Hand-over note, visit to a college robotics lab

The lab wants a small four-wheel robot that drives round a room and maps it with a spinning lidar. Student groups will use it, and they would take about ten a year.

**What they supply:** a Raspberry Pi 3 B for each robot (85 x 56 mm, holes on 58 x 49) and an RPLIDAR A1M8 scanner. The scanner's feet have M2.5 threads, in pairs 56 and 40 mm apart, with 70 mm between the pairs. It must see all round.

**Size:** it goes in a storage box 230 x 230 mm and 200 mm high. One student carries it, so 2 kg at most.

**Loads:** 0.2 kg of added sensors on top. Students will lean a hand on it; allow 50 N.

**Driving:** smooth indoor floors, with door strips up to 5 mm high. It has to turn round in a 350 mm gap between benches and hold 0.2 m/s on the level. The software needs the travel of each side in steps of 1 mm or finer.

**Energy:** two-hour sessions, with the wheels turning about a third of the time. The drives must run on 12 V, to suit the lab's bench supplies. The college forbids lithium packs without built-in protection. Students must be able to renew the drive supply in class within five minutes.

**Stop:** one hand movement must cut the drives and leave the computer running, so that no map is lost.

**Price:** parts for no more than 300 euros a robot, without the computer and scanner.

**Our side:** we are a small robot workshop. There is no money for moulds at this volume, and one technician builds each robot with hand tools.

**Design reasoning**

**What the floor asks of the wheels**

I plan on 1.75 kg, plus 0.2 kg of sensors: 19 N, or about 4.8 N a wheel. With 60 mm wheels and a friction of 1, a tyre slips at 4.8 x 0.03 = 0.14 N m. Turning can't ask much more than that of an evenly loaded wheel. To lift a front wheel over a 5 mm edge, its motor needs 4.8 N x 16.6 mm = 0.08 N m.

A hand on a front corner is harsher: nearly all its 50 N goes into one wheel.

**Turning in 350 mm**

A steered axle with 35 degrees of lock and a 130 mm wheelbase turns about a point 186 mm off the middle of the fixed axle, and sweeps more than 570 mm. So the wheels are fixed, and the two sides run at different speeds. The farthest tyre corner is 140 mm from the middle of the wheelbase, which gives a 280 mm circle. The tracks, 165 mm in front and 196 at the rear, exceed the wheelbase, which helps the tyres to scrub round.

**Four motors in a stepped chassis**

Each wheel has a 37 mm gearmotor: 12 V, 50:1, 120 rpm, rated at 0.15 N m. The two motors of a side share one bridge, so one encoder a side is enough and the other two motors can be cheaper plain ones. A wheel turn is 188 mm, so four pulses a motor turn would already give 200 steps.

The plain motors are 50.2 mm long over their tags. They fit end to end between inner plates 104 mm apart, with 3.6 mm between them. Encoder motors are 59.7 mm long and don't fit there. I hang that pair from outer plates, on spacers, and let them pass through the inner plates.

The outer plates also carry the deck. The cell tray (67 mm) and the computer (85 mm) stand side by side on a deck 186 mm wide. On the 110 mm inner frame alone, its edges would hang out by 34.5 and 41.5 mm, with the rear pillars on the overhang. A frame 182 mm wide throughout loses too: with the 35 mm front tyres outside it, the robot would be 258 mm wide. So the chassis is narrow between wide front tyres, and wide behind them, with rear tyres of 8.4 mm.

**Plates and bars without a mould or a welder**

The plates are 3 mm polycarbonate, routed. They hold about 155 cm³; in aluminium they would weigh 0.23 kg more and use up almost the whole mass margin. Liquid threadlocker crazes polycarbonate, so the machine screws have a nylon locking patch.

Corner blocks and side spacers are sawn from 6.35 mm square aluminium bar, drilled and tapped. Four cross bars are turned from hexagon bar. One screw alone would let a block turn, so pockets 0.6 mm deep in the inner plates place and clock blocks and spacers. The technician needs no jig to square the frame.

The floor plate's screw heads are sunk, so the underside is flat at 6.5 mm. The front panel reaches 4 mm beyond the front tyres and the rear panel 2 mm beyond the rear ones. Head-on, a panel meets a wall before a tyre can climb it.

**Wheels for ten robots a year**

Moulded tyres would need two moulds for twenty wheels of each width, which the price can't bear. Instead the tyre is a slice of ground foam tube, glued on a rim printed in nylon powder. Silicone is brushed on 0.6 mm thick for grip.

A turned aluminium hub stops on the shaft's end and is locked on the flat by a set screw. The rim is pressed on the hub's 8 mm hexagon, 0.08 mm tight, to leave no backlash; powder printing can miss by more, so the hole must be finished to size. At a full 0.8 N m stall the hexagon presses on the nylon with about 13 MPa.

There is no outer wheel bearing. With 55 N on a front wheel, 24.5 mm beyond the gearbox boss, the 6 mm shaft sees 55 x 24.5 / 21.2 = 64 MPa. Even mild steel yields only at about 235 MPa, but the gearbox bushes take every knock.

**Two supplies**

A USB power bank has the required protection, but its 15 W can't feed drives that may take 3 A at 12 V. So eight AA cells run the motors, and a 5000 mAh bank runs computer and scanner. Eight cells in one layer are 120 mm wide and don't fit beside the computer; two layers take 62 mm.

Each bridge is limited to 1.5 A. Two stalled motors then get 0.75 A each and give 0.4 N m. Resettable fuses that trip at 0.7 A cut off a motor that stays jammed; with two stalled at once that margin is thin and has to be tested. A rocker switch on the upper deck breaks the 12 V only, so the computer runs on.

The motor board is a two-layer board on the computer's pin header, with the driver board plugged into it. Motor leads go down through a slot behind the computer. The thick 5 V lead follows the right edge, held by a tie.

**Decks and the scanner's view**

The scanner stands on top, where nothing blocks its plane 167 mm above the floor. Added sensors go in front of it and must stay under 35 mm high.

Holder and tray floor take 34.6 mm and the switch hangs 15.5 mm below the upper deck, so pillars of 52.5 mm leave 2.4 mm between them. A printed stop under the deck keeps the holder off the switch's lugs.

Decks, pillars and tray are printed in PLA, which needs no tooling and gives bosses, ribs and cable holes in one piece. Two ribs stiffen the upper deck. With 50 N at the middle of its rear edge, the rib and the strip above it see 50 x 155 / 4 / 75 = 26 MPa, about half of what PLA bears.

**Building and opening it**

1. Blocks and spacers go on each inner plate, and the cross bars join the sides.
2. The front motors slide up into open slots. Each rear motor goes in from the side, on its outer plate.
3. Floor, panels and lower deck follow, then the boards, cells and power bank.
4. The upper deck arrives with scanner, adapter and switch fitted. The wheels are pressed on last.

To change cells, students undo four screws, pull the USB and switch plugs and set the upper deck aside. Then they unplug the cell holder and lift it out, because four of the cells sit underneath. Brass inserts in the pillars stand up to this.

**Check against the brief**

- **Size:** met, 205 x 199 x 177 mm over tyres and screw heads, for 230 x 230 x 200.
- **Mass:** met by estimate, 1.75 kg of 2.
- **Computer, scanner and view:** met; holes on 58 x 49 mm, feet 56 and 40 mm apart with 70 mm between, clear plane at 167 mm.
- **Sensors, 0.2 kg:** load met; counted in the wheel loads, and 2 N x 44 mm / 8.3 = 11 MPa in an 8 mm strip of plain deck. The deck has no fixing holes for them yet; the lab must give their pattern.
- **Hand, 50 N:** to be tested. At a front corner it acts 33 mm outside the line of the pillars and pulls at the opposite ones. The bending of that corner has to be worked out first.
- **Door strip, 5 mm:** to be tested. The belly is 6.5 mm up, less what the foam tyres give under load, and the tyres need grip on the edge.
- **Gap, 350 mm:** met at 280 mm if it turns about its middle; drift to be tested.
- **Speed, 0.2 m/s:** met. Spent cells give about 8.8 V under light load; at 0.05 N m a wheel that leaves 80 rpm, or 0.25 m/s.
- **Travel steps, 1 mm:** met with any encoder of four pulses or more, 188 / 200 = 0.94 mm; the parts list must still name the count.
- **Two hours:** met by calculation for the electronics, 18.5 Wh x 0.85 / 6 W = 2.6 h. The drives need up to 1.12 A for 40 minutes, 0.75 Ah; to be tested.
- **12 V and protected lithium:** met by eight 1.5 V cells in series and the bank's protection circuit. A lead for the bench supply isn't in the model yet.
- **Renewal in five minutes:** to be tested. If taking off the upper deck costs too much time, the tray must open sideways.
- **Stop:** met; it doesn't switch off the scanner.
- **Price:** not costed; the parts must be priced against 300 euros before release. Two plain motors, foam tyres, flat plates and printed decks serve it.
- **Hand tools:** not shown. The force to press on a rim, which the gearbox takes, has to be worked out.

Three weak spots stay open. The wheels rely on the gearbox bushes: unless the maker allows 55 N at the tyre, they need an outer bearing. The slim pillars dislike a sideways knock and need a bending sum. Only 0.95 mm lies between the rear tyres and the motor screws' heads: if the tolerances use that up, the tyres must move out.

design.py (build123d, millimetres) builds the pieces and their assembly, and ends with product, the parts list, where each made piece names the folder of its shop programs. Its other words: bodies: what moves as one, the first standing still; joins: how the copies of a body hold; joints: a tree, each at 0 in the pose drawn; holds_by: the pair that keeps a setting, or hand, or load; couples: gears, screws, belts and cables; rolls: how it runs on the floor; cables: drawn only; order: each copy with the way it comes from, and how far; show: about six seconds of the product at work; along: threaded on before the wire is fixed; in_place: wound, tied or threaded where it sits; yearly: how many are made in a year; spec: the ratings, loads, sizes and flows of such a product; drives: what moves each axis; tools: tool points with their payload. Part 1 of 2:

FILE: design.py
"""Four-wheel skid-steer mapping robot: plate chassis, two printed decks, computer and spinning lidar."""

import math

from build123d import *

# x runs along the axles, y to the rear, z up; the front pillars stand on y = 0.

SIDES = (-1, 1)
UP, DOWN, FRONT, REAR, LEFT, RIGHT = (0, 0, 1), (0, 0, -1), (0, -1, 0), (0, 1, 0), (-1, 0, 0), (1, 0, 0)
STANDS = (Align.CENTER, Align.CENTER, Align.MIN)
HANGS = (Align.CENTER, Align.CENTER, Align.MAX)
M3, M3_CLEAR, M3_PITCH = 3, 3.3, 0.5
M25, M25_CLEAR, M25_CLOSE, M25_PITCH = 2.5, 2.9, 2.7, 0.45
M3_SINK = 6.8  # takes an ISO 10642 head
PLUG_GRIP = 0.04

# Wheels
WHEEL_D = 60
AXLE_Z = WHEEL_D / 2
FRONT_AXLE_Y, REAR_AXLE_Y = 1, 131
FRONT_TYRE_X, FRONT_TYRE_W = 65, 35  # inner sidewall, width
REAR_TYRE_X, REAR_TYRE_W = 93.6, 8.4
SKIN, SHOULDER = 0.6, 2  # the brushed-on tread's thickness and edge radius
FOAM_EDGE = 0.6  # sanded by hand; the coat runs thin over it
RIM_D, RIM_BORE = 34, 31
WEB_T, WEB_WINDOW, WEB_WINDOW_R, WEB_WINDOWS = 5, 5, 11, 6
HEX_AF, HEX_PRESS, HEX_LEAD = 8, 0.08, 0.6  # the rim is pressed on its hub's hexagon, so that it has no backlash
HUB_D, HUB_L, HUB_SCREW_AT, HUB_GAP = 14, 18, 4, 1  # the gap lies between hub and gearbox boss
HUB_THREAD_L, HUB_CHAMFER, HUB_PILOT_D, HUB_UNREAMED = 7, 0.4, 5.8, 0.4
HUB_PASSAGE_D = 16  # through a rear motor's spacer and the outer plate
WASHER_BORE, WASHER_D, WASHER_T = 3.7, 11, 0.8  # ISO 7093 M3.5, wide enough to bear beyond the hexagon

# Gearmotors, to the JGB37-520 pattern. Only plain ones fit end to end between the inner plates;
# the rear pair carry the encoders, and hang from the outer plates to make room for them
GEARBOX_D, GEARBOX_L, GEARBOX_OFFSET = 37, 24, 7
GEARBOX_LEAN = 30  # each gearbox leans toward the middle of the chassis
GEARBOX_PCD, GEARBOX_SCREWS, GEARBOX_THREAD_L = 31, (-120, -60, 60, 120), 3  # the standard 37 mm face; four of its six threads are used
GEARBOX_SEAT_D = GEARBOX_D + 0.3
CAN_D, CAN_L, ENCODER_L = 33, 22.7, 13
CAN_BOSS, CAN_TAG, CAN_TAG_R = (10, 2.5), (0.5, 3, 3.5), 11  # rear bearing and solder tags
BOSS_D, BOSS_L, BOSS_SLOT = 12, 6, 12.3
SHAFT_D, SHAFT_FLAT, SHAFT_L, SHAFT_FLAT_L, SHAFT_CHAMFER = 6, 5.5, 21, 12, 0.5
MOTOR_PLUG = (13.8, 7, 4)  # JST PH, six ways
MOTOR_SOCKET_R = 12  # the socket's floor, from the can's axis
MOTOR_WAY_X = 5  # from the plug's middle to its outer ways; way 1 lies toward the encoder's -x
MOTOR_SPACER_WALL, MOTOR_SPACER_LIP, MOTOR_SPACER_ARM = 2, 2.5, 8

# Chassis
PLATE_T, PLATE_R = 3, 2
INNER_X, OUTER_X = 52, 88  # the inner faces of the two pairs of side plates
CHASSIS_TOP, CHASSIS_BOTTOM = 64.5, 6.5
FLOOR_TOP = CHASSIS_BOTTOM + PLATE_T
NOSE_Y, NOSE_Z, NOSE_R = -30.5, 12, 5
TAIL_Y = 160  # the rear panel stands out beyond the tyres, so that they can't climb a wall
PANEL_Y, PANEL_Z, PANEL_LEAN, PANEL_H = -15.3, 61, 30, 35.5  # the front panel's top edge, lean and height
PANEL_HOLES = (4.5, 28.5)  # down the slope
ARCH_R, ARCH_TIP_Y = 33, 16
OUTER_TOP_END_Y, OUTER_TAIL_Y, OUTER_TAIL_Z = 136, 154, 44
FLOOR_FRONT_Y, FLOOR_REAR_Y, FLOOR_PLAY = 35, 102, 0.5  # open under the motors
FLOOR_SINK_D, FLOOR_SINK_DEEP = 5.5, 1.5  # takes an ISO 7380 head
BAR = 6.35  # quarter-inch aluminium bar
BLOCK_L, BLOCK_PITCH = 13, 6.5
POCKET_DEEP, POCKET_PLAY, POCKET_R = 0.6, 0.1, 1.5  # seats in the inner plates that place and clock blocks, spacers and bars
POCKET_OPEN = 2  # how far a block's seat runs out past the plate's edge
BLOCK_X = INNER_X + POCKET_DEEP - BAR / 2
BAR_THREAD_L, BAR_SPIGOT_D, BAR_SPIGOT_L = 7, 6, 1.5
CROSS_BAR_L = 2 * (INNER_X + POCKET_DEEP)
SPACER_L = OUTER_X - INNER_X - PLATE_T + POCKET_DEEP
SPACER_X = OUTER_X - SPACER_L / 2
SPACER_YS, SPACER_ZS = (40, 96), (FLOOR_TOP + BAR / 2, 59.5)
CROSS_BARS = ((-26, 28.5), (30, 58), (68, 16), (106, 58))  # y, z
DECK_SCREW_YS = (-1.5, 75)  # the rear pair
REAR_PANEL_ZS = (24, 51)

# Decks
DECK_T = 2.5
LOWER_TOP = CHASSIS_TOP + DECK_T
DECK_FRONT_Y = -10
LOWER_OUTLINE = ((-62, DECK_FRONT_Y), (62, DECK_FRONT_Y), (89.5, 10.5), (89.5, 143), (-96.5, 143), (-96.5, 6.5))  # wider on the tray's side
UPPER_NOSE_X, UPPER_X, UPPER_SHOULDER_Y, UPPER_REAR_Y = 51, 85, 10, 121
PILLAR_D, PILLAR_L = 6.5, 52.5
INSERT_HOLE_D, INSERT_HOLE_L, INSERT_L = M25 + 1, 6, 4
PILLARS = [(s * x, y) for x, y in ((41, 0), (77.5, 112)) for s in SIDES]
UPPER_UNDER = LOWER_TOP + PILLAR_L
UPPER_TOP = UPPER_UNDER + DECK_T
CABLE_SLOT_AT, CABLE_SLOT = (20, 74), (46, 7)
TIE_AT, TIE_SLOT = (85, 14), (2.5, 3.6)
LIDAR_PORT, CABLE_CHAMFER = (20, 9), 0.7
RIB_W, RIB_H, RIB_YS, RIB_XS = 8, 5, (8, 116.5), (44, 72)  # under the upper deck: full height to the first x, run out at the second

# Cells
TRAY_AT, TRAY, TRAY_WALL, TRAY_FLOOR = (-61, 40), (67, 64, 18.5), 1.6, 2.6
TRAY_SCREWS = ((-13, -14), (20, 16))
TRAY_RIB_W, TRAY_RIB_LEAD, TRAY_RIB_XS, TRAY_RIB_YS, HOLDER_PLAY = 2, 3, (-28, 0, 28), (-17, 17), 0.3
STOP_FRONT_Y, STOP_WALL, STOP_GAP = 42, 2.4, 0.5  # under the upper deck: it keeps the cells off the switch's lugs
HOLDER, HOLDER_WALL, HOLDER_SHIFT = (62, 57.5, 32), 1.5, 0.75
CELL_D, CELL_L, CELL_PITCH, CELL_ZS = 14.3, 50.3, 15, (7.6, 24.4)  # IEC LR6
RIVET_D, RIVET_T = 7.5, 0.6
CRADLE_CORNER, CRADLE_WALL, CRADLE_H, CRADLE_PLAY = (-73, 143), 1.6, 14.4, 0.2  # the lower deck's walls at the power bank's end and back
BANK = (107, 62, 15)
BANK_AT = (CRADLE_CORNER[0] + CRADLE_WALL + CRADLE_PLAY + BANK[0] / 2, CRADLE_CORNER[1] - CRADLE_WALL - CRADLE_PLAY - BANK[1] / 2)
BANK_PORT_Y = -19
SWITCH_AT = (-64.5, 27.5)
SWITCH_HOLE, SWITCH_BEZEL, SWITCH_LIP, SWITCH_DEPTH, SWITCH_LUG = 20.2, 23, 1.6, 13, 5
SWITCH_LUG_Y, ROCKER_D, ROCKER_TIP, ROCKER_RISE = 3.5, 17.4, 14, 3
SWITCH_PANEL, SWITCH_RECESS_D, SWITCH_EYE_Z = 2, 26, -16.5  # its wings take a panel of 0.8 to 2.5
SWITCH_KEY_W, SWITCH_KEY_R, SWITCH_KEY_PLAY = 2, 10.8, 0.2  # the rib that keeps it from turning

# Computer: Raspberry Pi 3 B, with its origin at the corner between card and power socket
PI_AT, PI, PI_R = (-7.5, 12.5), (85, 56, 1.4), 3
PI_HOLES = [(3.5 + x, 3.5 + y) for y in (0, 49) for x in (0, 58)]
PI_HOLE, PI_BOSS_D, PI_BOSS_H = 2.75, 7, 3
PI_POWER_X, PI_HDMI_X, PI_AUDIO_X, PI_LAN_Y, PI_USB_YS, PI_FACE_X = 10.6, 32, 53.5, 10.25, (29, 47), 87
PI_USB_ZS, PI_POWER_Z = (4, 12.2), 1.4
PI_TOP = LOWER_TOP + PI_BOSS_H + PI[2]
USB_A, USB_MICRO = (12, 4.5), (6.85, 1.8)  # plug shells to the USB 2.0 standard
USB_A_MOUTH, USB_MICRO_MOUTH = ((w - PLUG_GRIP, high - PLUG_GRIP) for w, high in (USB_A, USB_MICRO))
POWER_LEAD_D = 4
BOOT_R, BOOT_ANGLE = 16, 40

# Motor board, a Raspberry Pi HAT, on the computer's origin; the driver board stands on it
PITCH, PIN, PIN_HOLE, KK_HOLE = 2.54, 0.64, 1, 1.19
BOARD_T, HAT, HAT_GAP, HEADER_H = 1.6, (65, 56), 11, 2.5
HAT_TOP = PI_TOP + HAT_GAP + BOARD_T
GPIO_AT, GPIO = (32.5, 52.5), (20, 2)
BATTERY_SOCKET_AT = (7.5, 11.5)
FRONT_SOCKETS_AT = ((60.9, 18), (54.3, 18))  # the front motors, left and right
REAR_SOCKETS_AT = ((14.3, 39.5), (54.5, 39.5))  # the rear motors with their encoders
SWITCH_SOCKET_AT = (37, 39.5)  # three ways, so that no other plug fits it
SOCKETS_AT = {2: (BATTERY_SOCKET_AT, *FRONT_SOCKETS_AT), 3: (SWITCH_SOCKET_AT,), 6: REAR_SOCKETS_AT}  # by their ways
KK_W, KK_BASE, KK_PLUG_H = 5.8, 3.2, 12.8  # Molex KK 254
LAMP_AT = (54.5, 5)
DRIVER_AT, DRIVER = (13, 1), (23, 26)
SOCKET_H, PIN_L = HAT_GAP - HEADER_H, 6  # standard 2.54 mm sockets and pins
DRIVER_HOLES, DRIVER_HOLE = ((2.6, 2.6), (20.4, 2.6)), 2.2
LOGIC_AT, LOGIC = (10, 6.6), (6, 2)  # on the driver board
POWER_AT, POWER = (11.5, 24), (8, 1)
LOGIC_PINS = ("GND", "BIN2", "GND", "BIN1", "GND", "GND", "GND", "GND", "GND", "AIN2", "GND", "AIN1")  # column by column, from the front left
POWER_PINS = ("GND", "BO2", "BO1", "AO2", "AO1", "GND", "VM", "VM")
DRIVER_Z = HAT_TOP + SOCKET_H + HEADER_H

# Lidar: Slamtec RPLIDAR A1M8, with its origin on the deck under the head's axis
LIDAR_Y = 54
LIDAR_FEET = [(s * x, y) for x, y in ((28, -28), (20, 42)) for s in SIDES]
LIDAR_FOOT_D, LIDAR_FOOT_H, LIDAR_POST_D = 4.5, 9, 5.4
LIDAR_SIDE, LIDAR_TAIL_Y = ((30.6, -31), (34.6, 2), (20.5, 47.5)), 60.5
LIDAR_PLATE_Z, LIDAR_PLATE_TOP = 25.5, 31
LIDAR_PINS_AT, LIDAR_PINS, LIDAR_PIN_PITCH = (1, -28.5), 7, 2
LIDAR_SOCKET, LIDAR_SOCKET_Y = (15.9, 6, 4.8), -27  # JST PH, side entry, under its pins; its mouth faces the deck's port
LIDAR_PLUG, LIDAR_PLUG_IN = (14.6, 7, 3.6), 4.5
LIDAR_TAB_XS = (-18, 21)  # where the board was broken off its panel
LIDAR_HOUSING_D, LIDAR_HOUSING_Z = 60, 18
LIDAR_BEARING, LIDAR_BEARING_Z = (40, 52, 7), 23
LIDAR_COIL_Z, LIDAR_COIL_H, LIDAR_FIXED_COIL, LIDAR_HEAD_COIL = 23, 6, (22, 27), (29, 34)
LIDAR_TEETH, LIDAR_TEETH_R = 15, 28
HEAD_D, HEAD_SEAM_Z, HEAD_TOP, HEAD_WALL = 70, 35.3, 54.5, 1.4
HEAD_TURN, HEAD_SCREW_R = -21, 29
HEAD_BOARD_Z, HEAD_BOARD_T = 36.5, 1.2
SCAN_Z, EYE_Y, EYE_TOE = 45, 12.5, 7
BELT_D, BELT_Z, BELT_HEAD_D, BELT_PULLEY_D = 2, 32.9, 65, 14
LIDAR_MOTOR_Y, LIDAR_MOTOR_Z, LIDAR_MOTOR_D, LIDAR_MOTOR_L = 47, 29, 24.4, 12.3  # size 300
ADAPTER_AT, ADAPTER, ADAPTER_SCREWS, ADAPTER_BOSS_H = (0, 101), (32, 20, 1.6), ((-6, -6.5), (6, 6.5)), 4.6

HUB_OFF = BOSS_L + HUB_GAP  # from a gearbox's face to its hub
HUB_BORE_L = SHAFT_L - HUB_OFF  # the shaft's end stops on the socket's floor
HUB_END = HUB_L + WEB_T  # flush with the rim's web, so that the washer seats on metal
REAR_MOTOR_X = REAR_TYRE_X - HUB_L - HUB_OFF
MOTOR_SPACER_L = OUTER_X - REAR_MOTOR_X
FRONT_WEB_X = INNER_X + HUB_OFF + HUB_L
AXLES = ((FRONT_AXLE_Y, 1), (REAR_AXLE_Y, -1))  # y, and the way to the middle of the chassis


def sin(angle):
    return math.sin(math.radians(angle))


def cos(angle):
    return math.cos(math.radians(angle))


def facing(at, way, across=None):
    """A place at a point, with its z along way and its x along across."""
    return Plane(origin=at, z_dir=way, x_dir=across).location


def moved(points, by):
    return [(x + by[0], y + by[1]) for x, y in points]


def pin_grid(at, grid):
    """The pins of a header, column by column."""
    columns, rows = grid
    return [(at[0] + (c - (columns - 1) / 2) * PITCH, at[1] + (r - (rows - 1) / 2) * PITCH) for c in range(columns) for r in range(rows)]


def on_slope(down, inward):
    """y and z of a point so far down the front panel and so far behind its face."""
    return (PANEL_Y - down * sin(PANEL_LEAN) + inward * cos(PANEL_LEAN), PANEL_Z - down * cos(PANEL_LEAN) - inward * sin(PANEL_LEAN))


def gearbox_centre(y, way):
    return (y + way * GEARBOX_OFFSET * sin(GEARBOX_LEAN), AXLE_Z + GEARBOX_OFFSET * cos(GEARBOX_LEAN))


def gearbox_screws(y, way):
    turns = [way * GEARBOX_LEAN + a for a in GEARBOX_SCREWS]
    return moved([(GEARBOX_PCD / 2 * sin(a), GEARBOX_PCD / 2 * cos(a)) for a in turns], gearbox_centre(y, way))


# A corner block: y and z of the screw that holds it to the side plate, and the way to its other hole
BLOCKS = [
    *[((y - way * BLOCK_PITCH, CHASSIS_TOP - BAR / 2), (way, 0)) for y, way in zip(DECK_SCREW_YS, (1, -1))],
    (on_slope(PANEL_HOLES[0] + BLOCK_PITCH, PLATE_T + BAR / 2), (sin(PANEL_LEAN), cos(PANEL_LEAN))),
    *[((TAIL_Y - BAR / 2, z - way * BLOCK_PITCH), (0, way)) for z, way in zip(REAR_PANEL_ZS, (1, -1))],
]
SPACERS = [(y, z) for y in SPACER_YS for z in SPACER_ZS]
BLOCK_EDGES = ((0, 1), (0, 1), (-cos(PANEL_LEAN), sin(PANEL_LEAN)), (1, 0), (1, 0))  # the way to the plate's edge that each block lies along
# Pockets: length and width; then the middle and the angle of each
BLOCK_POCKET = (BLOCK_L + 2 * POCKET_R + POCKET_PLAY, BAR + POCKET_PLAY + POCKET_OPEN)
BLOCK_POCKETS = [(tuple(a + (w * BLOCK_PITCH + e * POCKET_OPEN) / 2 for a, w, e in zip(at, way, edge)), math.degrees(math.atan2(way[1], way[0]))) for (at, way), edge in zip(BLOCKS, BLOCK_EDGES)]
SPACER_POCKET = (BAR + 2 * POCKET_R + POCKET_PLAY, BAR + POCKET_PLAY)
SPACER_POCKETS = [((y, z), angle) for y in SPACER_YS for z, angle in zip(SPACER_ZS, (90, 0))]
BAR_SEAT_D = BAR_SPIGOT_D + POCKET_PLAY
FRONT_MOTOR_HOLES, REAR_MOTOR_HOLES = (gearbox_screws(*axle) for axle in AXLES)
REAR_GEARBOX_AT = gearbox_centre(*AXLES[1])
INNER_PLATE_HOLES = [*[at for at, _ in BLOCKS], *SPACERS, *CROSS_BARS]
FRONT_PANEL_HOLES = [(s * BLOCK_X, -down) for s in SIDES for down in PANEL_HOLES]
REAR_PANEL_HOLES = [(s * BLOCK_X, z) for s in SIDES for z in REAR_PANEL_ZS]
FLOOR_SCREWS = [(s * SPACER_X, y) for s in SIDES for y in SPACER_YS]
DECK_SCREWS = [(s * BLOCK_X, y) for y in DECK_SCREW_YS for s in SIDES]
CELL_XS = [(k - 1.5) * CELL_PITCH for k in range(4)]
CELLS = [(x, z, (-1) ** (k + layer)) for layer, z in enumerate(CELL_ZS) for k, x in enumerate(CELL_XS)]  # with the way that plus points, along y
MINUS_TERMINAL = (*CELLS[2][:2], -1)
CELL_END = HOLDER[1] / 2 - HOLDER_WALL - RIVET_T


# ---------------------------------------------------------------- chassis


def make_left_inner_plate():
    """Drawn in the robot's y and z, inner face up. The front motor slides up into its slot; the rear one passes through."""
    slope_y = lambda z: on_slope(0, PLATE_T)[0] + (z - on_slope(0, PLATE_T)[1]) * sin(PANEL_LEAN) / cos(PANEL_LEAN)
    nose_top = CHASSIS_TOP - (slope_y(CHASSIS_TOP) - NOSE_Y) * cos(PANEL_LEAN) / sin(PANEL_LEAN)
    with BuildPart() as plate:
        with BuildSketch() as outline:
            Polygon((NOSE_Y, NOSE_Z), (FLOOR_FRONT_Y - 12, NOSE_Z), (FLOOR_FRONT_Y - 2, FLOOR_TOP), (TAIL_Y, FLOOR_TOP), (TAIL_Y, CHASSIS_TOP), (slope_y(CHASSIS_TOP), CHASSIS_TOP), (NOSE_Y, nose_top), align=None)
            fillet(outline.vertices().sort_by_distance((NOSE_Y, NOSE_Z))[0], NOSE_R)
            fillet(outline.vertices().sort_by_distance((FLOOR_FRONT_Y - 12, NOSE_Z))[0], NOSE_R)
            fillet(outline.vertices().group_by(Axis.X)[-1], PLATE_R)
            with Locations((FRONT_AXLE_Y, 0)):
                SlotCenterToCenter(2 * AXLE_Z, BOSS_SLOT, rotation=90, mode=Mode.SUBTRACT)
            fillet(outline.vertices().filter_by(lambda v: v.Y < AXLE_Z / 2 and abs(v.X - FRONT_AXLE_Y) < BOSS_SLOT), PLATE_R)
        extrude(amount=PLATE_T)
        for z, way, size, pockets in ((PLATE_T, -1, BLOCK_POCKET, BLOCK_POCKETS), (0, 1, SPACER_POCKET, SPACER_POCKETS)):
            with BuildSketch(Plane.XY.offset(z)):
                with Locations(*[Location(at, angle) for at, angle in pockets]):
                    RectangleRounded(*size, POCKET_R)
            extrude(amount=way * POCKET_DEEP, mode=Mode.SUBTRACT)
        with Locations(*[(*at, PLATE_T) for at in CROSS_BARS]):
            Hole(BAR_SEAT_D / 2, POCKET_DEEP)
        with Locations(REAR_GEARBOX_AT):
            Hole(GEARBOX_SEAT_D / 2)
        with Locations(*FRONT_MOTOR_HOLES):
            Hole(M3_CLEAR / 2)
        with Locations(*INNER_PLATE_HOLES):
            Hole(M25_CLOSE / 2)
    return plate.part


def make_right_inner_plate():
    with BuildPart() as plate:
        mirror(make_left_inner_plate(), about=Plane.YZ)
    return plate.part


def make_outer_plate():
    """Drawn in the robot's y and z; its arch clears the front tyre."""
    arch_y = FRONT_AXLE_Y + ARCH_R
    tip = (ARCH_TIP_Y, AXLE_Z + math.sqrt(ARCH_R**2 - (ARCH_TIP_Y - FRONT_AXLE_Y) ** 2))
    with BuildPart() as plate:
        with BuildSketch() as outline:
            with BuildLine():
                Polyline((arch_y, AXLE_Z), (arch_y, CHASSIS_BOTTOM), (OUTER_TAIL_Y, CHASSIS_BOTTOM), (OUTER_TAIL_Y, OUTER_TAIL_Z), (OUTER_TOP_END_Y, CHASSIS_TOP), (ARCH_TIP_Y, CHASSIS_TOP), tip)
                RadiusArc(tip, (arch_y, AXLE_Z), ARCH_R)
            make_face()
            fillet(outline.vertices().filter_by(lambda v: v.X > REAR_AXLE_Y or v.Y < FLOOR_TOP), PLATE_R)
        extrude(amount=PLATE_T)
        with Locations((REAR_AXLE_Y, AXLE_Z)):
            Hole(HUB_PASSAGE_D / 2)
        with Locations(*REAR_MOTOR_HOLES):
            Hole(M3_CLEAR / 2)
        with Locations(*SPACERS):
            Hole(M25_CLEAR / 2)
    return plate.part


def make_front_panel():
    """Its top edge lies on y = 0."""
    with BuildPart() as panel:
        Box(2 * (INNER_X + PLATE_T), PANEL_H, PLATE_T, align=(Align.CENTER, Align.MAX, Align.MIN))
        with Locations(*FRONT_PANEL_HOLES):
            Hole(M25_CLEAR / 2)
    return panel.part


def make_rear_panel():
    with BuildPart() as panel:
        with BuildSketch():
            with Locations((0, (CHASSIS_TOP + FLOOR_TOP) / 2)):
                RectangleRounded(2 * (INNER_X + PLATE_T), CHASSIS_TOP - FLOOR_TOP, PLATE_R)
        extrude(amount=PLATE_T)
        with Locations(*REAR_PANEL_HOLES):
            Hole(M25_CLEAR / 2)
    return panel.part


def make_floor_plate():
    """Drawn underside up; its screws' heads are sunk, so that nothing catches on a door strip."""
    with BuildPart() as floor:
        with BuildSketch():
            with Locations((0, (FLOOR_FRONT_Y + FLOOR_REAR_Y) / 2)):
                RectangleRounded(2 * (OUTER_X - FLOOR_PLAY), FLOOR_REAR_Y - FLOOR_FRONT_Y, 2 * PLATE_R)
        extrude(amount=PLATE_T)
        with Locations(*[(*at, PLATE_T) for at in FLOOR_SCREWS]):
            CounterBoreHole(M25_CLEAR / 2, FLOOR_SINK_D / 2, FLOOR_SINK_DEEP, PLATE_T)
    return floor.part


def make_corner_block():
    """Two M2.5 threads at right angles: one along z at the origin, one along y."""
    with BuildPart() as block:
        with Locations((BLOCK_PITCH / 2, 0, 0)):
            Box(BLOCK_L, BAR, BAR)
        with Locations(Location(), Location((BLOCK_PITCH, 0, 0), (90, 0, 0))):
            Hole(M25 / 2)
    return block.part


def make_side_spacer():
    with BuildPart() as spacer:
        Box(SPACER_L, BAR, BAR)
        Hole(M25 / 2)
        with Locations(*[facing((s * SPACER_L / 2, 0, 0), (s, 0, 0)) for s in SIDES]):
            add(tapped_hole(M25, M25_PITCH, BAR_THREAD_L), mode=Mode.SUBTRACT)
    return spacer.part


def tapped_hole(d, pitch, deep):
    """A blind thread down from z = 0, with the drilled room beyond it."""
    core, end = (d - pitch) / 2, deep + 3 * pitch
    with BuildPart(mode=Mode.PRIVATE) as hole:
        with BuildSketch(Plane.XZ):
            Polygon((0, 0), (0, -end - 0.6 * core), (core, -end), (core, -deep), (d / 2, -deep), (d / 2, 0), align=None)
        revolve(axis=Axis.Z)
    return hole.part


def make_cross_bar():
    """Hexagon bar, for a spanner to hold, with a spigot at each end."""
    with BuildPart() as bar:
        Cylinder(BAR_SPIGOT_D / 2, CROSS_BAR_L)
        chamfer(bar.edges().filter_by(GeomType.CIRCLE), HUB_CHAMFER)
        with BuildSketch():
            RegularPolygon(BAR / 2, 6, major_radius=False)
        extrude(amount=CROSS_BAR_L / 2 - BAR_SPIGOT_L, both=True)
        with Locations(*[facing((0, 0, s * CROSS_BAR_L / 2), (0, 0, s)) for s in SIDES]):
            add(tapped_hole(M25, M25_PITCH, BAR_THREAD_L), mode=Mode.SUBTRACT)
    return bar.part


# ---------------------------------------------------------------- wheels

SPIGOT_D = 9.4  # the round that the hexagon is cut from


def make_wheel_hub():
    """A flat-bottomed socket for the motor's shaft from z = 0, and a hexagon for the rim; the set screw comes from +y."""
    r, pilot, core, spigot, c = SHAFT_D / 2, HUB_PILOT_D / 2, (M3 - M3_PITCH) / 2, SPIGOT_D / 2, HUB_CHAMFER
    reamed, thread_end = HUB_BORE_L - HUB_UNREAMED, HUB_END - HUB_THREAD_L
    with BuildPart() as hub:
        with BuildSketch(Plane.XZ):
            Polygon(
                (r + c, 0), (HUB_D / 2 - c, 0), (HUB_D / 2, c), (HUB_D / 2, HUB_L - c), (HUB_D / 2 - c, HUB_L), (spigot, HUB_L), (spigot, HUB_END - HEX_LEAD), (spigot - HEX_LEAD, HUB_END),
                (M3 / 2, HUB_END), (M3 / 2, thread_end), (core, thread_end), (core, HUB_BORE_L), (pilot, HUB_BORE_L), (pilot, reamed), (r, reamed), (r, c), align=None,
            )
        revolve(axis=Axis.Z)
        with BuildSketch(Plane.XY.offset(HUB_L)):
            Circle(HUB_D / 2)
            RegularPolygon(HEX_AF / 2, 6, major_radius=False, mode=Mode.SUBTRACT)
        extrude(amount=WEB_T, mode=Mode.SUBTRACT)
        with Locations(facing((0, 0, HUB_SCREW_AT), (0, 1, 0))):
            Cylinder(M3 / 2, HUB_D, align=STANDS, mode=Mode.SUBTRACT)
    return hub.part


def rim(width, web_at):
    with BuildPart() as part:
        with BuildSketch():
            Circle(RIM_D / 2)
            Circle(RIM_BORE / 2, mode=Mode.SUBTRACT)
        extrude(amount=width)
        chamfer(part.edges().filter_by(GeomType.CIRCLE), 0.3)
        with BuildSketch(Plane.XY.offset(web_at)):
            Circle((RIM_D + RIM_BORE) / 4)
            with PolarLocations(WEB_WINDOW_R, WEB_WINDOWS):
                Circle(WEB_WINDOW / 2, mode=Mode.SUBTRACT)
            RegularPolygon((HEX_AF - HEX_PRESS) / 2, 6, major_radius=False, mode=Mode.SUBTRACT)
        extrude(amount=WEB_T)
        with Locations((0, 0, web_at)):
            Cone(HEX_AF / 2 + HEX_LEAD / 2, HEX_AF / 2 - HEX_LEAD / 2, HEX_LEAD, align=STANDS, mode=Mode.SUBTRACT)
    return part.part


def make_front_rim():
    return rim(FRONT_TYRE_W, FRONT_WEB_X - FRONT_TYRE_X)


def make_rear_rim():
    return rim(REAR_TYRE_W, 0)


def tyre(width):
    with BuildPart() as part:
        Cylinder(WHEEL_D / 2 - SKIN, width, align=STANDS)
        fillet(part.edges().filter_by(GeomType.CIRCLE), FOAM_EDGE)
        Hole(RIM_D / 2)
    return part.part


def make_front_tyre():
    return tyre(FRONT_TYRE_W)


def make_rear_tyre():
    return tyre(REAR_TYRE_W)


def tread(width):
    """The grippy coat that is brushed over the foam's tread and shoulders once the tyre is on its rim."""
    with BuildPart() as part:
        with Locations((0, 0, -SKIN)):
            Cylinder(WHEEL_D / 2, width + 2 * SKIN, align=STANDS)
        fillet(part.edges().filter_by(GeomType.CIRCLE), SHOULDER)
        Hole(WHEEL_D / 2 - SHOULDER)
        add(tyre(width), mode=Mode.SUBTRACT)
    return part.part


def make_front_tread():
    return tread(FRONT_TYRE_W)


def make_rear_tread():
    return tread(REAR_TYRE_W)


def ring(bore, d, high, z=0):
    with BuildPart(mode=Mode.PRIVATE) as part:
        with BuildSketch(Plane.XY.offset(z)):
            Circle(d / 2)
            Circle(bore / 2, mode=Mode.SUBTRACT)
        extrude(amount=high)
    return part.part


# ---------------------------------------------------------------- gearmotors

GEARBOX_HOLES = [(GEARBOX_PCD / 2 * sin(a), GEARBOX_OFFSET + GEARBOX_PCD / 2 * cos(a)) for a in range(0, 360, 60)]


def make_encoder_gearmotor():
    """Its face lies on z = 0 and its shaft on the z axis; the can stands off toward +y."""
    with BuildPart() as motor:
        with Locations((0, GEARBOX_OFFSET, 0)):
            Cylinder(GEARBOX_D / 2, GEARBOX_THREAD_L, align=HANGS)
            Cylinder(GEARBOX_D / 2 - 0.2, GEARBOX_L, align=HANGS)
            Cylinder(CAN_D / 2, GEARBOX_L + CAN_L, align=HANGS)
        Cylinder(BOSS_D / 2, BOSS_L, align=STANDS)
        with Locations((0, 0, BOSS_L)):
            Hole(SHAFT_D / 2 + 0.02, BOSS_L + GEARBOX_L / 2)
        with Locations(*GEARBOX_HOLES):
            Hole(M3 / 2, GEARBOX_THREAD_L + 1)
    return motor.part


def make_gearmotor():
    """The same motor without an encoder: its rear bearing and solder tags are bare, with the plus tag toward +x."""
    with BuildPart() as motor:
        add(make_encoder_gearmotor())
        with Locations((0, GEARBOX_OFFSET, -GEARBOX_L - CAN_L)):
            Cylinder(CAN_BOSS[0] / 2, CAN_BOSS[1], align=HANGS)
            with Locations(*[(s * CAN_TAG_R, 0) for s in SIDES]):
                Box(*CAN_TAG, align=HANGS)
    return motor.part


def make_motor_spacer():
    """It stands on a rear gearbox's face, with a lip round it, and reaches to the outer plate; the hub turns inside it."""
    rim_r, seat_r = GEARBOX_SEAT_D / 2 + MOTOR_SPACER_WALL, GEARBOX_SEAT_D / 2
    screws = [(GEARBOX_PCD / 2 * sin(a), GEARBOX_OFFSET + GEARBOX_PCD / 2 * cos(a)) for a in GEARBOX_SCREWS]
    with BuildPart() as spacer:
        with Locations((0, GEARBOX_OFFSET, -MOTOR_SPACER_LIP)):
            Cylinder(rim_r, MOTOR_SPACER_LIP + PLATE_T, align=STANDS)
            Cylinder(seat_r, MOTOR_SPACER_LIP, align=STANDS, mode=Mode.SUBTRACT)
        chamfer(spacer.edges().group_by(Axis.Z)[0].sort_by(SortBy.RADIUS)[0], HUB_CHAMFER)
        with BuildSketch():
            Circle(HUB_PASSAGE_D / 2 + MOTOR_SPACER_WALL)
            for at in screws:
                SlotCenterPoint((at[0] / 2, at[1] / 2), at, MOTOR_SPACER_ARM)
        extrude(amount=MOTOR_SPACER_L)
        Hole(HUB_PASSAGE_D / 2)
        with Locations(*screws):
            Hole(M3_CLEAR / 2)
    return spacer.part


def make_gearmotor_shaft():
    with BuildPart() as shaft:
        with Locations((0, 0, SHAFT_L)):
            Cylinder(SHAFT_D / 2 - 0.01, SHAFT_L + GEARBOX_L / 2 - 0.1, align=HANGS)
        chamfer(shaft.edges().group_by(Axis.Z)[-1], SHAFT_CHAMFER)
        with Locations((0, SHAFT_FLAT - SHAFT_D / 2, SHAFT_L)):
            Box(SHAFT_D, SHAFT_D, SHAFT_FLAT_L, align=(Align.CENTER, Align.MIN, Align.MAX), mode=Mode.SUBTRACT)
    return shaft.part


def make_gearmotor_encoder():
    """The cap over the Hall encoder, with the six-way socket toward +y"""
    w, long, high = MOTOR_PLUG
    with BuildPart() as cap:
        Cylinder(CAN_D / 2, ENCODER_L, align=HANGS)
        fillet(cap.edges().group_by(Axis.Z)[0], 0.6)
        with Locations((0, MOTOR_SOCKET_R + 1.5, -ENCODER_L / 2)):
            Box(w + 1.6, 6, high + 1.2)
        with Locations((0, MOTOR_SOCKET_R + long / 2, -ENCODER_L / 2)):
            Box(w - PLUG_GRIP, long, high - PLUG_GRIP, mode=Mode.SUBTRACT)
    return cap.part


def make_motor_plug():
    w, long, high = MOTOR_PLUG
    with BuildPart() as plug:
        with Locations((0, MOTOR_SOCKET_R + long / 2, -ENCODER_L / 2)):
            Box(w, long, high)
        with Locations((0, MOTOR_SOCKET_R + long - 0.5, -ENCODER_L / 2)):
            Box(w + 1, 1, high + 0.6)
    return plug.part


# ---------------------------------------------------------------- decks


def hole_rims(deck, at, size):
    return deck.edges().filter_by(Plane.XY).filter_by(lambda e: all(abs(p - c) < s / 2 + 0.01 for p, c, s in zip(e.center(), at, size)))


def make_lower_deck():
    with BuildPart() as deck:
        with BuildSketch():
            Polygon(*LOWER_OUTLINE, align=None)
            with Locations(CABLE_SLOT_AT):
                SlotOverall(*CABLE_SLOT, mode=Mode.SUBTRACT)
            with Locations(TIE_AT):
                Rectangle(*TIE_SLOT, mode=Mode.SUBTRACT)
        extrude(amount=DECK_T)
        chamfer(hole_rims(deck, CABLE_SLOT_AT, CABLE_SLOT), CABLE_CHAMFER)
        with BuildSketch(Plane.XY.offset(DECK_T)):
            with Locations(CRADLE_CORNER):
                Rectangle(BANK[0], CRADLE_WALL, align=(Align.MIN, Align.MAX))
                Rectangle(CRADLE_WALL, BANK[1], align=(Align.MIN, Align.MAX))
        extrude(amount=CRADLE_H)
        with Locations(*moved(PI_HOLES, PI_AT)):
            Cylinder(PI_BOSS_D / 2, DECK_T + PI_BOSS_H, align=STANDS)
            Hole(INSERT_HOLE_D / 2)
        with Locations(*moved(TRAY_SCREWS, TRAY_AT)):
            Hole(M3_CLEAR / 2)
        with Locations(*DECK_SCREWS, *PILLARS):
            Hole(M25_CLEAR / 2)
    return deck.part


def make_upper_deck():
    half = ((UPPER_NOSE_X, DECK_FRONT_Y), (UPPER_X, UPPER_SHOULDER_Y), (UPPER_X, UPPER_REAR_Y))
    with BuildPart() as deck:
        with BuildSketch():
            Polygon(*half, *[(-x, y) for x, y in half[::-1]], align=None)
            with Locations((0, LIDAR_Y)):
                RectangleRounded(*LIDAR_PORT, 2, mode=Mode.SUBTRACT)
        extrude(amount=DECK_T)
        chamfer(hole_rims(deck, (0, LIDAR_Y), LIDAR_PORT), CABLE_CHAMFER)
        with BuildSketch(*[Plane.XZ.offset(-y) for y in RIB_YS]):
            Polygon((-RIB_XS[1], 0), (-RIB_XS[0], -RIB_H), (RIB_XS[0], -RIB_H), (RIB_XS[1], 0), align=None)
        extrude(amount=RIB_W / 2, both=True)
        with Locations(*[facing((*at, -ADAPTER_BOSS_H), DOWN) for at in moved(ADAPTER_SCREWS, ADAPTER_AT)]):
            Cylinder(PI_BOSS_D / 2, ADAPTER_BOSS_H, align=HANGS)
            Hole(INSERT_HOLE_D / 2, INSERT_HOLE_L)
        with Locations(facing((*SWITCH_AT, 0), DOWN)):
            CounterBoreHole(SWITCH_HOLE / 2, SWITCH_RECESS_D / 2, DECK_T - SWITCH_PANEL, DECK_T)
        with Locations(SWITCH_AT):
            Box(SWITCH_KEY_R + SWITCH_KEY_PLAY, SWITCH_KEY_W + SWITCH_KEY_PLAY, DECK_T, align=(Align.MIN, Align.CENTER, Align.MIN), mode=Mode.SUBTRACT)
        with BuildSketch():  # the stop: a frame that stands over the two cells nearest the computer and over the holder's rear wall
            w, long = CELL_PITCH + STOP_WALL, TRAY_AT[1] + HOLDER_SHIFT + (HOLDER[1] - HOLDER_WALL + STOP_WALL) / 2 - STOP_FRONT_Y
            with Locations((TRAY_AT[0] + CELL_PITCH, STOP_FRONT_Y + long / 2)):
                RectangleRounded(w, long, STOP_WALL / 2)
                Rectangle(w - 2 * STOP_WALL, long - 2 * STOP_WALL, mode=Mode.SUBTRACT)
        extrude(amount=LOWER_TOP + TRAY_FLOOR + HOLDER[2] + STOP_GAP - UPPER_UNDER)
        with Locations(*PILLARS, *moved(LIDAR_FEET, (0, LIDAR_Y))):
            Hole(M25_CLEAR / 2)
    return deck.part


def make_pillar():
    with BuildPart() as pillar:
        Cylinder(PILLAR_D / 2, PILLAR_L, align=STANDS)
        with Locations(facing((0, 0, 0), DOWN), facing((0, 0, PILLAR_L), UP)):
            Hole(INSERT_HOLE_D / 2, INSERT_HOLE_L)
    return pillar.part


def make_tray():
    """Its ribs hold the cell holder off the walls, which leaves room for the rivets and the leads."""
    ribs = [
        *[((x, s * TRAY[1] / 2), (0, -s, 0), (TRAY[1] - HOLDER[1]) / 2 - s * HOLDER_SHIFT) for x in TRAY_RIB_XS for s in SIDES],
        *[((s * TRAY[0] / 2, y), (-s, 0, 0), (TRAY[0] - HOLDER[0]) / 2) for y in TRAY_RIB_YS for s in SIDES],
    ]  # a point on the outside, the way in, and how far it is to the holder
    with BuildPart() as tray:
        Box(*TRAY, align=STANDS)
        fillet(tray.edges().filter_by(Axis.Z), 0.8)
        with Locations((0, 0, TRAY_FLOOR)):
            Box(TRAY[0] - 2 * TRAY_WALL, TRAY[1] - 2 * TRAY_WALL, TRAY[2], align=STANDS, mode=Mode.SUBTRACT)
            with Locations(*TRAY_SCREWS):
                CounterSinkHole(M3_CLEAR / 2, M3_SINK / 2, TRAY_FLOOR, 90)
        for at, way, far in ribs:
            with BuildSketch(Plane(origin=at, x_dir=way, z_dir=Vector(way).cross(Vector(UP)))):
                Polygon((TRAY_WALL, TRAY_FLOOR), (far - HOLDER_PLAY, TRAY_FLOOR), (far - HOLDER_PLAY, TRAY[2] - TRAY_RIB_LEAD), (TRAY_WALL, TRAY[2]), align=None)
            extrude(amount=TRAY_RIB_W / 2, both=True)
    return tray.part


# ---------------------------------------------------------------- supply


def make_holder():
    """Four cells on top and four underneath, along y."""
    w, long, high = HOLDER
    room, bed = long - 2 * HOLDER_WALL, CELL_D + 0.3
    with BuildPart() as holder:
        Box(*HOLDER, align=STANDS)
        fillet(holder.edges().filter_by(Axis.Y), 6)
        with BuildSketch(Plane.XZ):
            for z, way in zip(CELL_ZS, SIDES):
                with Locations(*[(x, z) for x in CELL_XS]):
                    Circle(bed / 2)
                with Locations(*[(x, z + way * bed / 2) for x in CELL_XS]):
                    Rectangle(CELL_D - 0.7, bed)  # each cell snaps in past its ears
                with Locations((0, z + way * (bed / 2 + 3.6))):
                    Rectangle(3 * CELL_PITCH, bed)
        extrude(amount=room / 2, both=True, mode=Mode.SUBTRACT)
        with BuildSketch(Plane.YZ):  # finger notches between the ears of the side walls
            for z, way in zip(CELL_ZS, SIDES):
                with Locations((0, z + way * 3)):
                    RectangleRounded(14, 12, 2)
                with Locations(*[(s * (room / 2 - 1), z + way * 3) for s in SIDES]):
                    Rectangle(2, 10)
        extrude(amount=w / 2, both=True, mode=Mode.SUBTRACT)
        with Locations(*[(0, s * (room / 2 - 0.25), high / 2) for s in SIDES]):
            Box(3 * CELL_PITCH + 4, 0.5, high - 4, mode=Mode.SUBTRACT)  # room for the links
        with Locations(*[(x, s * long / 2, high / 2 + 3.5) for x in (-CELL_PITCH, CELL_PITCH) for s in SIDES]):
            Box(3, 2 * HOLDER_WALL, 11, mode=Mode.SUBTRACT)
        with Locations(*[facing((x, way * long / 2, z), (0, way, 0)) for x, z, way in (*CELLS, MINUS_TERMINAL)]):
            Hole(1.5, HOLDER_WALL)
    return holder.part


def make_holder_contacts():
    wall = HOLDER[1] / 2 - HOLDER_WALL
    with BuildPart() as contacts:
        with BuildPart(mode=Mode.PRIVATE) as rivet:
            Cylinder(1.5, HOLDER_WALL, align=STANDS)
            Cylinder(3, RIVET_T, align=HANGS)
            with BuildSketch(Plane.XY.offset(HOLDER_WALL)):
                Circle(RIVET_D / 3)
                with PolarLocations(RIVET_D / 2 - 1, 8):
                    Rectangle(2, 1.4)
                Circle(1.1, mode=Mode.SUBTRACT)
            extrude(amount=RIVET_T)
        for x, z, way in CELLS:
            with Locations(facing((x, way * wall, z), (0, way, 0))):
                add(rivet.part)
            with Locations(facing((x, -way * wall, z), (0, way, 0))):
                Cone(4.2, 2.6, wall + CELL_END - CELL_L + 0.3, align=STANDS)
        with Locations(facing((MINUS_TERMINAL[0], -wall, MINUS_TERMINAL[1]), FRONT)):
            add(rivet.part)
        chain = (2, 1, 0, 4, 5, 6, 7, 3)  # from the black lead to the red one
        for a, b in zip(chain, chain[1:]):
            (x0, z0, way), (x1, z1, _) = CELLS[a], CELLS[b]
            with Locations(((x0 + x1) / 2, way * (wall - 0.15), (z0 + z1) / 2 + (z0 == z1) * math.copysign(1.2, z0 - HOLDER[2] / 2))):
                Box(abs(x1 - x0) + 1.6, 0.3, abs(z1 - z0) + 1.6)
    return contacts.part


def make_cell():
    with BuildPart() as cell:
        Cylinder(CELL_D / 2, CELL_L - 1.2, align=STANDS)
        fillet(cell.edges().filter_by(GeomType.CIRCLE), 0.5)
        Cylinder(2.55, CELL_L, align=STANDS)
    return cell.part


def make_power_bank():
    with BuildPart() as bank:
        Box(*BANK, align=STANDS)
        fillet(bank.edges(), 1)
        with Locations((BANK[0] / 2, BANK_PORT_Y, BANK[2] / 2)):
            Box(18, *USB_A_MOUTH, mode=Mode.SUBTRACT)
        with Locations((BANK[0] / 2, -BANK_PORT_Y, BANK[2] / 2)):
            Box(10, *USB_MICRO_MOUTH, mode=Mode.SUBTRACT)  # for charging
    return bank.part


def make_switch_body():
    r = SWITCH_HOLE / 2 - 0.15
    with BuildPart() as body:
        Cylinder(SWITCH_BEZEL / 2, SWITCH_LIP, align=STANDS)
        chamfer(body.edges().group_by(Axis.Z)[-1], SWITCH_LIP / 2)
        Cylinder(r, SWITCH_DEPTH, align=HANGS)
        with BuildSketch(Plane.XZ):  # sprung wings that catch under the deck
            Polygon((r - 1, -SWITCH_PANEL), (r - 1, 1 - SWITCH_DEPTH), (r - 0.4, 1 - SWITCH_DEPTH), (r + 0.9, -SWITCH_PANEL - 0.4), (r + 0.9, -SWITCH_PANEL), align=None)
            mirror(about=Plane.YZ)
        extrude(amount=2, both=True)
        Box(SWITCH_KEY_W, SWITCH_KEY_R, SWITCH_DEPTH / 2, align=(Align.CENTER, Align.MIN, Align.MAX))
        Sphere(ROCKER_D / 2 + 0.2, mode=Mode.SUBTRACT)
        with Locations(*[(0, s * SWITCH_LUG_Y, -SWITCH_DEPTH) for s in SIDES]):
            Box(4.8, 0.8, SWITCH_LUG, align=HANGS)
        with Locations(facing((0, 0, SWITCH_EYE_Z), REAR)):
            Hole(0.35)
    return body.part


def make_switch_rocker():
    r = ROCKER_D / 2
    with BuildPart() as rocker:
        Sphere(r)
        with Locations(Rot(ROCKER_TIP, 0, 0)):
            with Locations((0, 0, -r / 2)):
                Box(2 * r, 2 * r, r, align=HANGS, mode=Mode.SUBTRACT)
            with Locations((0, 0, ROCKER_RISE + 3 * r)):
                Cylinder(3 * r, 3 * r, rotation=(0, 90, 0), mode=Mode.SUBTRACT)
    return rocker.part


def make_micro_plug():
    """Its shell points along +y from the grip's face; the ribbed boot bends toward +x."""
    with BuildPart() as plug:
        Box(10.4, 16, 6.8, align=(Align.CENTER, Align.MAX, Align.CENTER))
        chamfer(plug.edges().filter_by(Axis.Y), 1)
        Box(USB_MICRO[0], 6.5, USB_MICRO[1], align=(Align.CENTER, Align.MIN, Align.CENTER))
        with BuildSketch(Plane.XZ.offset(16)):
            Circle(POWER_LEAD_D / 2 + 0.3)
        revolve(axis=Axis((BOOT_R, -16, 0), UP), revolution_arc=BOOT_ANGLE)
        for k in range(4):
            a = BOOT_ANGLE * (k + 0.6) / 4.4
            with Locations(facing((BOOT_R * (1 - cos(a)), -16 - BOOT_R * sin(a), 0), (sin(a), -cos(a), 0))):
                Cylinder(3.3 - 0.2 * k, 1.4)
    return plug.part


def make_bank_plug():
    with BuildPart() as plug:
        Box(20, 16, 8, align=(Align.MIN, Align.CENTER, Align.CENTER))
        fillet(plug.edges().filter_by(Axis.X), 2)
        Box(11, *USB_A, align=(Align.MAX, Align.CENTER, Align.CENTER))
        with Locations(facing((20, 0, 0), RIGHT)):
            Cone(3.3, 2.5, 7, align=STANDS)
    return plug.part


def make_angled_plug():
    with BuildPart() as plug:
        Box(12, 16, 8, align=(Align.MIN, Align.CENTER, Align.CENTER))
        fillet(plug.edges().filter_by(Axis.Y).group_by(Axis.X)[-1], 3.8)
        Box(10, *USB_A, align=(Align.MAX, Align.CENTER, Align.CENTER))
        with Locations(facing((7.5, 8, 0), REAR)):
            Cone(3, 2.2, 6, align=STANDS)
    return plug.part


def make_cable_tie():
    """Through the deck's slot and round its edge and the power lead; its origin is the slot's middle on the deck's underside."""
    wide, high = 8.5, DECK_T + POWER_LEAD_D + 0.3
    with BuildPart() as tie:
        with BuildSketch(Plane.XZ) as strap:
            with Locations((0.5 + wide / 2, high / 2)):
                Rectangle(wide + 2, high + 2)
                fillet(strap.vertices().group_by(Axis.Y)[0], 1)
                fillet(strap.vertices().group_by(Axis.Y)[-1], 3.5)
                with BuildSketch(mode=Mode.SUBTRACT) as loop:
                    with Locations((0.5 + wide / 2, high / 2)):
                        Rectangle(wide, high)
                    fillet(loop.vertices().group_by(Axis.Y)[-1], 2.5)
        extrude(amount=1.25, both=True)
        with Locations((wide + 1, 0, high + 1.6)):
            Box(4.6, 4.6, 3.6)
            Box(1, 2.5, 4, align=STANDS)
    return tie.part


# ---------------------------------------------------------------- computer; its parts stand on z = 0, the board's top


def make_computer_board():
    with BuildPart() as board:
        with BuildSketch():
            RectangleRounded(*PI[:2], PI_R, align=Align.MIN)
        extrude(amount=-PI[2])
        with Locations(*PI_HOLES):
            Hole(PI_HOLE / 2)
    return board.part

def make_computer_sockets():
    """The tinned shells: network, four USB, HDMI and micro-USB power."""
    east = (Align.MAX, Align.CENTER, Align.MIN)
    with BuildPart() as shells:
        with Locations((PI_FACE_X, PI_LAN_Y, 0)):
            Box(21.2, 16, 13.5, align=east)
            with Locations((0, 0, 3.5)):
                Box(14, 11.8, 8, align=east, mode=Mode.SUBTRACT)
            with Locations((0, 0, 1.2)):
                Box(14, 5, 3, align=east, mode=Mode.SUBTRACT)
        for y in PI_USB_YS:
            with Locations((PI_FACE_X, y, 0)):
                Box(17.3, 13.4, 15.6, align=east)
            with Locations(*[(PI_FACE_X, y, z) for z in PI_USB_ZS]):
                Box(18, *USB_A_MOUTH, mode=Mode.SUBTRACT)
        mouth = ((-5.4, 0), (5.4, 0), (7.5, 2), (7.5, 6.2), (-7.5, 6.2), (-7.5, 2))
        with BuildSketch(Plane.XZ.offset(1.5)) as hdmi:
            Polygon(*moved(mouth, (PI_HDMI_X, 0)), align=None)
        extrude(amount=-11.5)
        with BuildSketch(Plane.XZ.offset(1.5)):
            Polygon(*moved(mouth, (PI_HDMI_X, 0)), align=None)
            offset(amount=-0.6, kind=Kind.INTERSECTION)
        extrude(amount=-9, mode=Mode.SUBTRACT)
        with Locations((PI_POWER_X, -1, PI_POWER_Z)):
            Box(7.8, 5.6, 2 * PI_POWER_Z, align=(Align.CENTER, Align.MIN, Align.CENTER))
            Box(USB_MICRO_MOUTH[0], 9, USB_MICRO_MOUTH[1], mode=Mode.SUBTRACT)
    return shells.part


def make_computer_parts():
    """The black parts: chips, pin header, audio jack, ribbon sockets, HDMI tongue and the memory card."""
    with BuildPart() as parts:
        for at, size in (((27, 31), (14, 14, 1.2)), ((57, 32), (9, 9, 1)), ((12, 12), (5, 5, 1)), ((45, 11.5), (3, 21, 5.5)), ((3.8, 28), (3, 21, 5.5)), ((PI_AUDIO_X, 6.2), (7, 12.4, 6))):
            with Locations(at):
                Box(*size, align=STANDS)
        with Locations(facing((PI_AUDIO_X, 0, 3), FRONT)):
            Cylinder(2.9, 2.5, align=STANDS)
            Cylinder(1.8, 18, mode=Mode.SUBTRACT)
        with Locations((PI_HDMI_X, 7.5, 3.4)):
            Box(11, 7.5, 1.4, align=(Align.CENTER, Align.MAX, Align.CENTER))
        with Locations((5.5, 28, -PI[2])):
            Box(15, 11, 1.3, align=HANGS)
        with Locations(GPIO_AT):
            Box(GPIO[0] * PITCH, GPIO[1] * PITCH, HEADER_H, align=STANDS)
        with Locations(*pin_grid(GPIO_AT, GPIO)):
            Box(PIN, PIN, HEADER_H + PIN_L, align=STANDS)
    return parts.part


def make_board_spacer():
    return ring(2.7, 5, HAT_GAP)


# ---------------------------------------------------------------- boards and what plugs into them


def make_motor_board():
    with BuildPart() as board:
        with BuildSketch():
            RectangleRounded(*HAT, PI_R, align=Align.MIN)
            with Locations(*PI_HOLES):
                Circle(2.7 / 2, mode=Mode.SUBTRACT)
            with Locations(*pin_grid(GPIO_AT, GPIO), *moved(pin_grid(LOGIC_AT, LOGIC) + pin_grid(POWER_AT, POWER), DRIVER_AT)):
                Circle(PIN_HOLE / 2, mode=Mode.SUBTRACT)
            with Locations(*[p for ways, places in SOCKETS_AT.items() for at in places for p in pin_grid(at, (ways, 1))]):
                Circle(KK_HOLE / 2, mode=Mode.SUBTRACT)
            with Locations(*pin_grid(LAMP_AT, (2, 1))):
                Circle(0.45, mode=Mode.SUBTRACT)
        extrude(amount=BOARD_T)
    return board.part


def make_driver_board():
    with BuildPart() as board:
        with BuildSketch():
            Rectangle(*DRIVER, align=Align.MIN)
            with Locations(*DRIVER_HOLES):
                Circle(DRIVER_HOLE / 2, mode=Mode.SUBTRACT)
            with Locations(*pin_grid(LOGIC_AT, LOGIC), *pin_grid(POWER_AT, POWER)):
                Circle(PIN_HOLE / 2, mode=Mode.SUBTRACT)
        extrude(amount=BOARD_T)
    return board.part


def pin_socket(grid, high):
    """It stands on its board at z = 0, with its tails through it."""
    with BuildPart() as socket:
        Box(grid[0] * PITCH + 0.4, grid[1] * PITCH, high, align=STANDS)
        with Locations(*pin_grid((0, 0), grid)):
            Box(PIN, 0.4, BOARD_T + 1.2, align=HANGS)
            with Locations((0, 0, 1)):
                Box(PIN - PLUG_GRIP, PIN - PLUG_GRIP, high, align=STANDS, mode=Mode.SUBTRACT)
    return socket.part


def pin_header(grid):
    """It hangs under its board at z = 0."""
    with BuildPart() as header:
        Box(grid[0] * PITCH, grid[1] * PITCH, HEADER_H, align=HANGS)
        with Locations(*[(x, y, BOARD_T + 1.4) for x, y in pin_grid((0, 0), grid)]):
            Box(PIN, PIN, BOARD_T + 1.4 + HEADER_H + PIN_L, align=HANGS)
    return header.part


def kk_socket(ways):
    """A base, its pins, and the wall at +y that keys and holds the plug."""
    with BuildPart() as socket:
        Box(ways * PITCH, KK_W, KK_BASE, align=STANDS)
        with Locations((0, KK_W / 2, 0)):
            Box((ways - 1) * PITCH, 0.9, 11.5, align=(Align.CENTER, Align.MAX, Align.MIN))
        with Locations(*[(x, y, -BOARD_T - 1.4) for x, y in pin_grid((0, 0), (ways, 1))]):
            Box(PIN, PIN, 13.5, align=STANDS)
    return socket.part


def kk_plug(ways):
    with BuildPart() as plug:
        with Locations((0, -0.45, KK_BASE)):
            Box(ways * PITCH + 0.6, KK_W - 0.9, KK_PLUG_H, align=STANDS)
        with Locations(*[(s * (ways * PITCH / 2 - 0.2), KK_W / 2 - 0.5, KK_BASE) for s in SIDES]):
            Box(1, 1, KK_PLUG_H, align=STANDS)
        with Locations(*pin_grid((0, 0), (ways, 1))):
            Box(PIN - PLUG_GRIP, PIN - PLUG_GRIP, 11, align=STANDS, mode=Mode.SUBTRACT)
            with Locations((0, -KK_W / 2, KK_BASE + 2.5)):
                Box(1, 1, 2.5, mode=Mode.SUBTRACT)  # the window that the contact's barb catches in
    return plug.part


def make_lamp():
    with BuildPart() as lamp:
        Cylinder(1.5, 5.2, align=STANDS)
        fillet(lamp.edges().group_by(Axis.Z)[-1], 1.4)
        Cylinder(1.9, 1, align=STANDS)
        with Locations(*pin_grid((0, 0), (2, 1))):
            Box(0.5, 0.5, 4.5, align=HANGS)
    return lamp.part


# ---------------------------------------------------------------- lidar

HEAD_SCREWS = [(HEAD_SCREW_R * cos(a), HEAD_SCREW_R * sin(a)) for a in (0, 120, 240)]
EYES = [facing((12, s * EYE_Y, SCAN_Z), (cos(EYE_TOE), -s * sin(EYE_TOE) * (s > 0), 0)) for s in SIDES]  # the laser, and the lens that looks across its beam


def lidar_outline():
    corner, _, flank = LIDAR_SIDE
    with BuildSketch(mode=Mode.PRIVATE) as outline:
        with BuildLine():
            Line((-corner[0], corner[1]), corner)
            ThreePointArc(*LIDAR_SIDE)
            ThreePointArc(flank, (0, LIDAR_TAIL_Y), (-flank[0], flank[1]))
            ThreePointArc(*[(-x, y) for x, y in LIDAR_SIDE])
        make_face()
        fillet(outline.vertices().group_by(Axis.Y)[0], 2.5)
    return outline.sketch


def make_lidar_frame():
    with BuildPart() as frame:
        extrude(Pos(0, 0, LIDAR_PLATE_Z) * lidar_outline(), LIDAR_PLATE_TOP - LIDAR_PLATE_Z, dir=UP)
        with Locations((0, 0, LIDAR_PLATE_Z)):
            Cylinder(LIDAR_HOUSING_D / 2, LIDAR_PLATE_Z - LIDAR_HOUSING_Z, align=HANGS)
            Cylinder(LIDAR_HOUSING_D / 2 + 0.8, 3, align=HANGS)
            with Locations(*LIDAR_FEET):
                Cylinder(LIDAR_POST_D / 2, LIDAR_PLATE_Z - LIDAR_FOOT_H - BOARD_T, align=HANGS)
        with Locations((0, 0, LIDAR_PLATE_TOP)):
            Hole(LIDAR_BEARING[1] / 2, LIDAR_PLATE_TOP - LIDAR_BEARING_Z)
            Hole(LIDAR_BEARING[1] / 2 - 2, LIDAR_PLATE_TOP - LIDAR_HOUSING_Z - 2)
            with Locations(*LIDAR_FEET):
                Hole(2.1, 1.6)
            with PolarLocations(LIDAR_TEETH_R, LIDAR_TEETH - 1, 360 / LIDAR_TEETH, 360 - 360 / LIDAR_TEETH):
                Box(1, 6, 2, align=STANDS)
            with Locations((LIDAR_TEETH_R, 0)):
                Box(1, 2.5, 2, align=STANDS)  # the index tooth
        with Locations((0, 0, LIDAR_HOUSING_Z)):
            Cylinder(LIDAR_FIXED_COIL[0] / 2, LIDAR_COIL_Z + LIDAR_COIL_H - LIDAR_HOUSING_Z, align=STANDS)
        Hole(4)  # the light link looks up the axis
        with Locations((0, LIDAR_MOTOR_Y, LIDAR_MOTOR_Z)):
            Cylinder(LIDAR_MOTOR_D / 2 + 0.1, 5, align=HANGS, mode=Mode.SUBTRACT)
            Hole(3.05)
    return frame.part


def make_lidar_board():
    with BuildPart() as board:
        extrude(Pos(0, 0, LIDAR_FOOT_H) * lidar_outline(), BOARD_T, dir=UP)
        with Locations((0, 0, LIDAR_FOOT_H + BOARD_T)):
            Cylinder(2.5, 14, align=STANDS)  # the light link's receiver
            for at, size in (((-23, -10), (5, 5, 1.2)), ((-12, -17), (6, 5, 1.5)), ((-27, 8), (3, 6, 1.2)), ((14, 12), (7, 7, 3)), ((-3, -13), (2, 1.2, 0.7)), ((1, -10), (3, 1.5, 1)), ((4, -14), (2, 1.2, 0.7))):
                with Locations(at):
                    Box(*size, align=STANDS)
            with Locations((-30, -2)):
                with GridLocations(1, 4, 1, 8):
                    Box(2, 1.2, 0.7, align=STANDS)
            with Locations(LIDAR_PINS_AT):
                with GridLocations(LIDAR_PIN_PITCH, 1, LIDAR_PINS, 1):
                    Cylinder(0.7, 0.4, align=STANDS)
        with Locations(*[(x, LIDAR_SIDE[0][1]) for x in LIDAR_TAB_XS]):
            with GridLocations(1, 1, 5, 1):
                Hole(0.3)
    return board.part


def make_lidar_socket():
    """It hangs under the board at z = 0, with its back on y = 0."""
    with BuildPart() as socket:
        Box(*LIDAR_SOCKET, align=(Align.CENTER, Align.MIN, Align.MAX))
        with Locations((0, LIDAR_SOCKET[1], -LIDAR_SOCKET[2] / 2)):
            Box(LIDAR_PLUG[0] - PLUG_GRIP, 2 * LIDAR_PLUG_IN, LIDAR_PLUG[2] - PLUG_GRIP, mode=Mode.SUBTRACT)
        with Locations((0, LIDAR_PINS_AT[1] - LIDAR_SOCKET_Y)):
            with GridLocations(LIDAR_PIN_PITCH, 1, LIDAR_PINS, 1):
                Box(0.5, LIDAR_SOCKET_Y - LIDAR_PINS_AT[1], 0.5, align=(Align.CENTER, Align.MIN, Align.MAX))
    return socket.part


def make_lidar_plug():
    w, long, high = LIDAR_PLUG
    with BuildPart() as plug:
        Box(w, long, high, align=(Align.CENTER, Align.MIN, Align.CENTER))
        with Locations((0, long - 0.5)):
            Box(w + 1, 1, high + 0.6)
    return plug.part
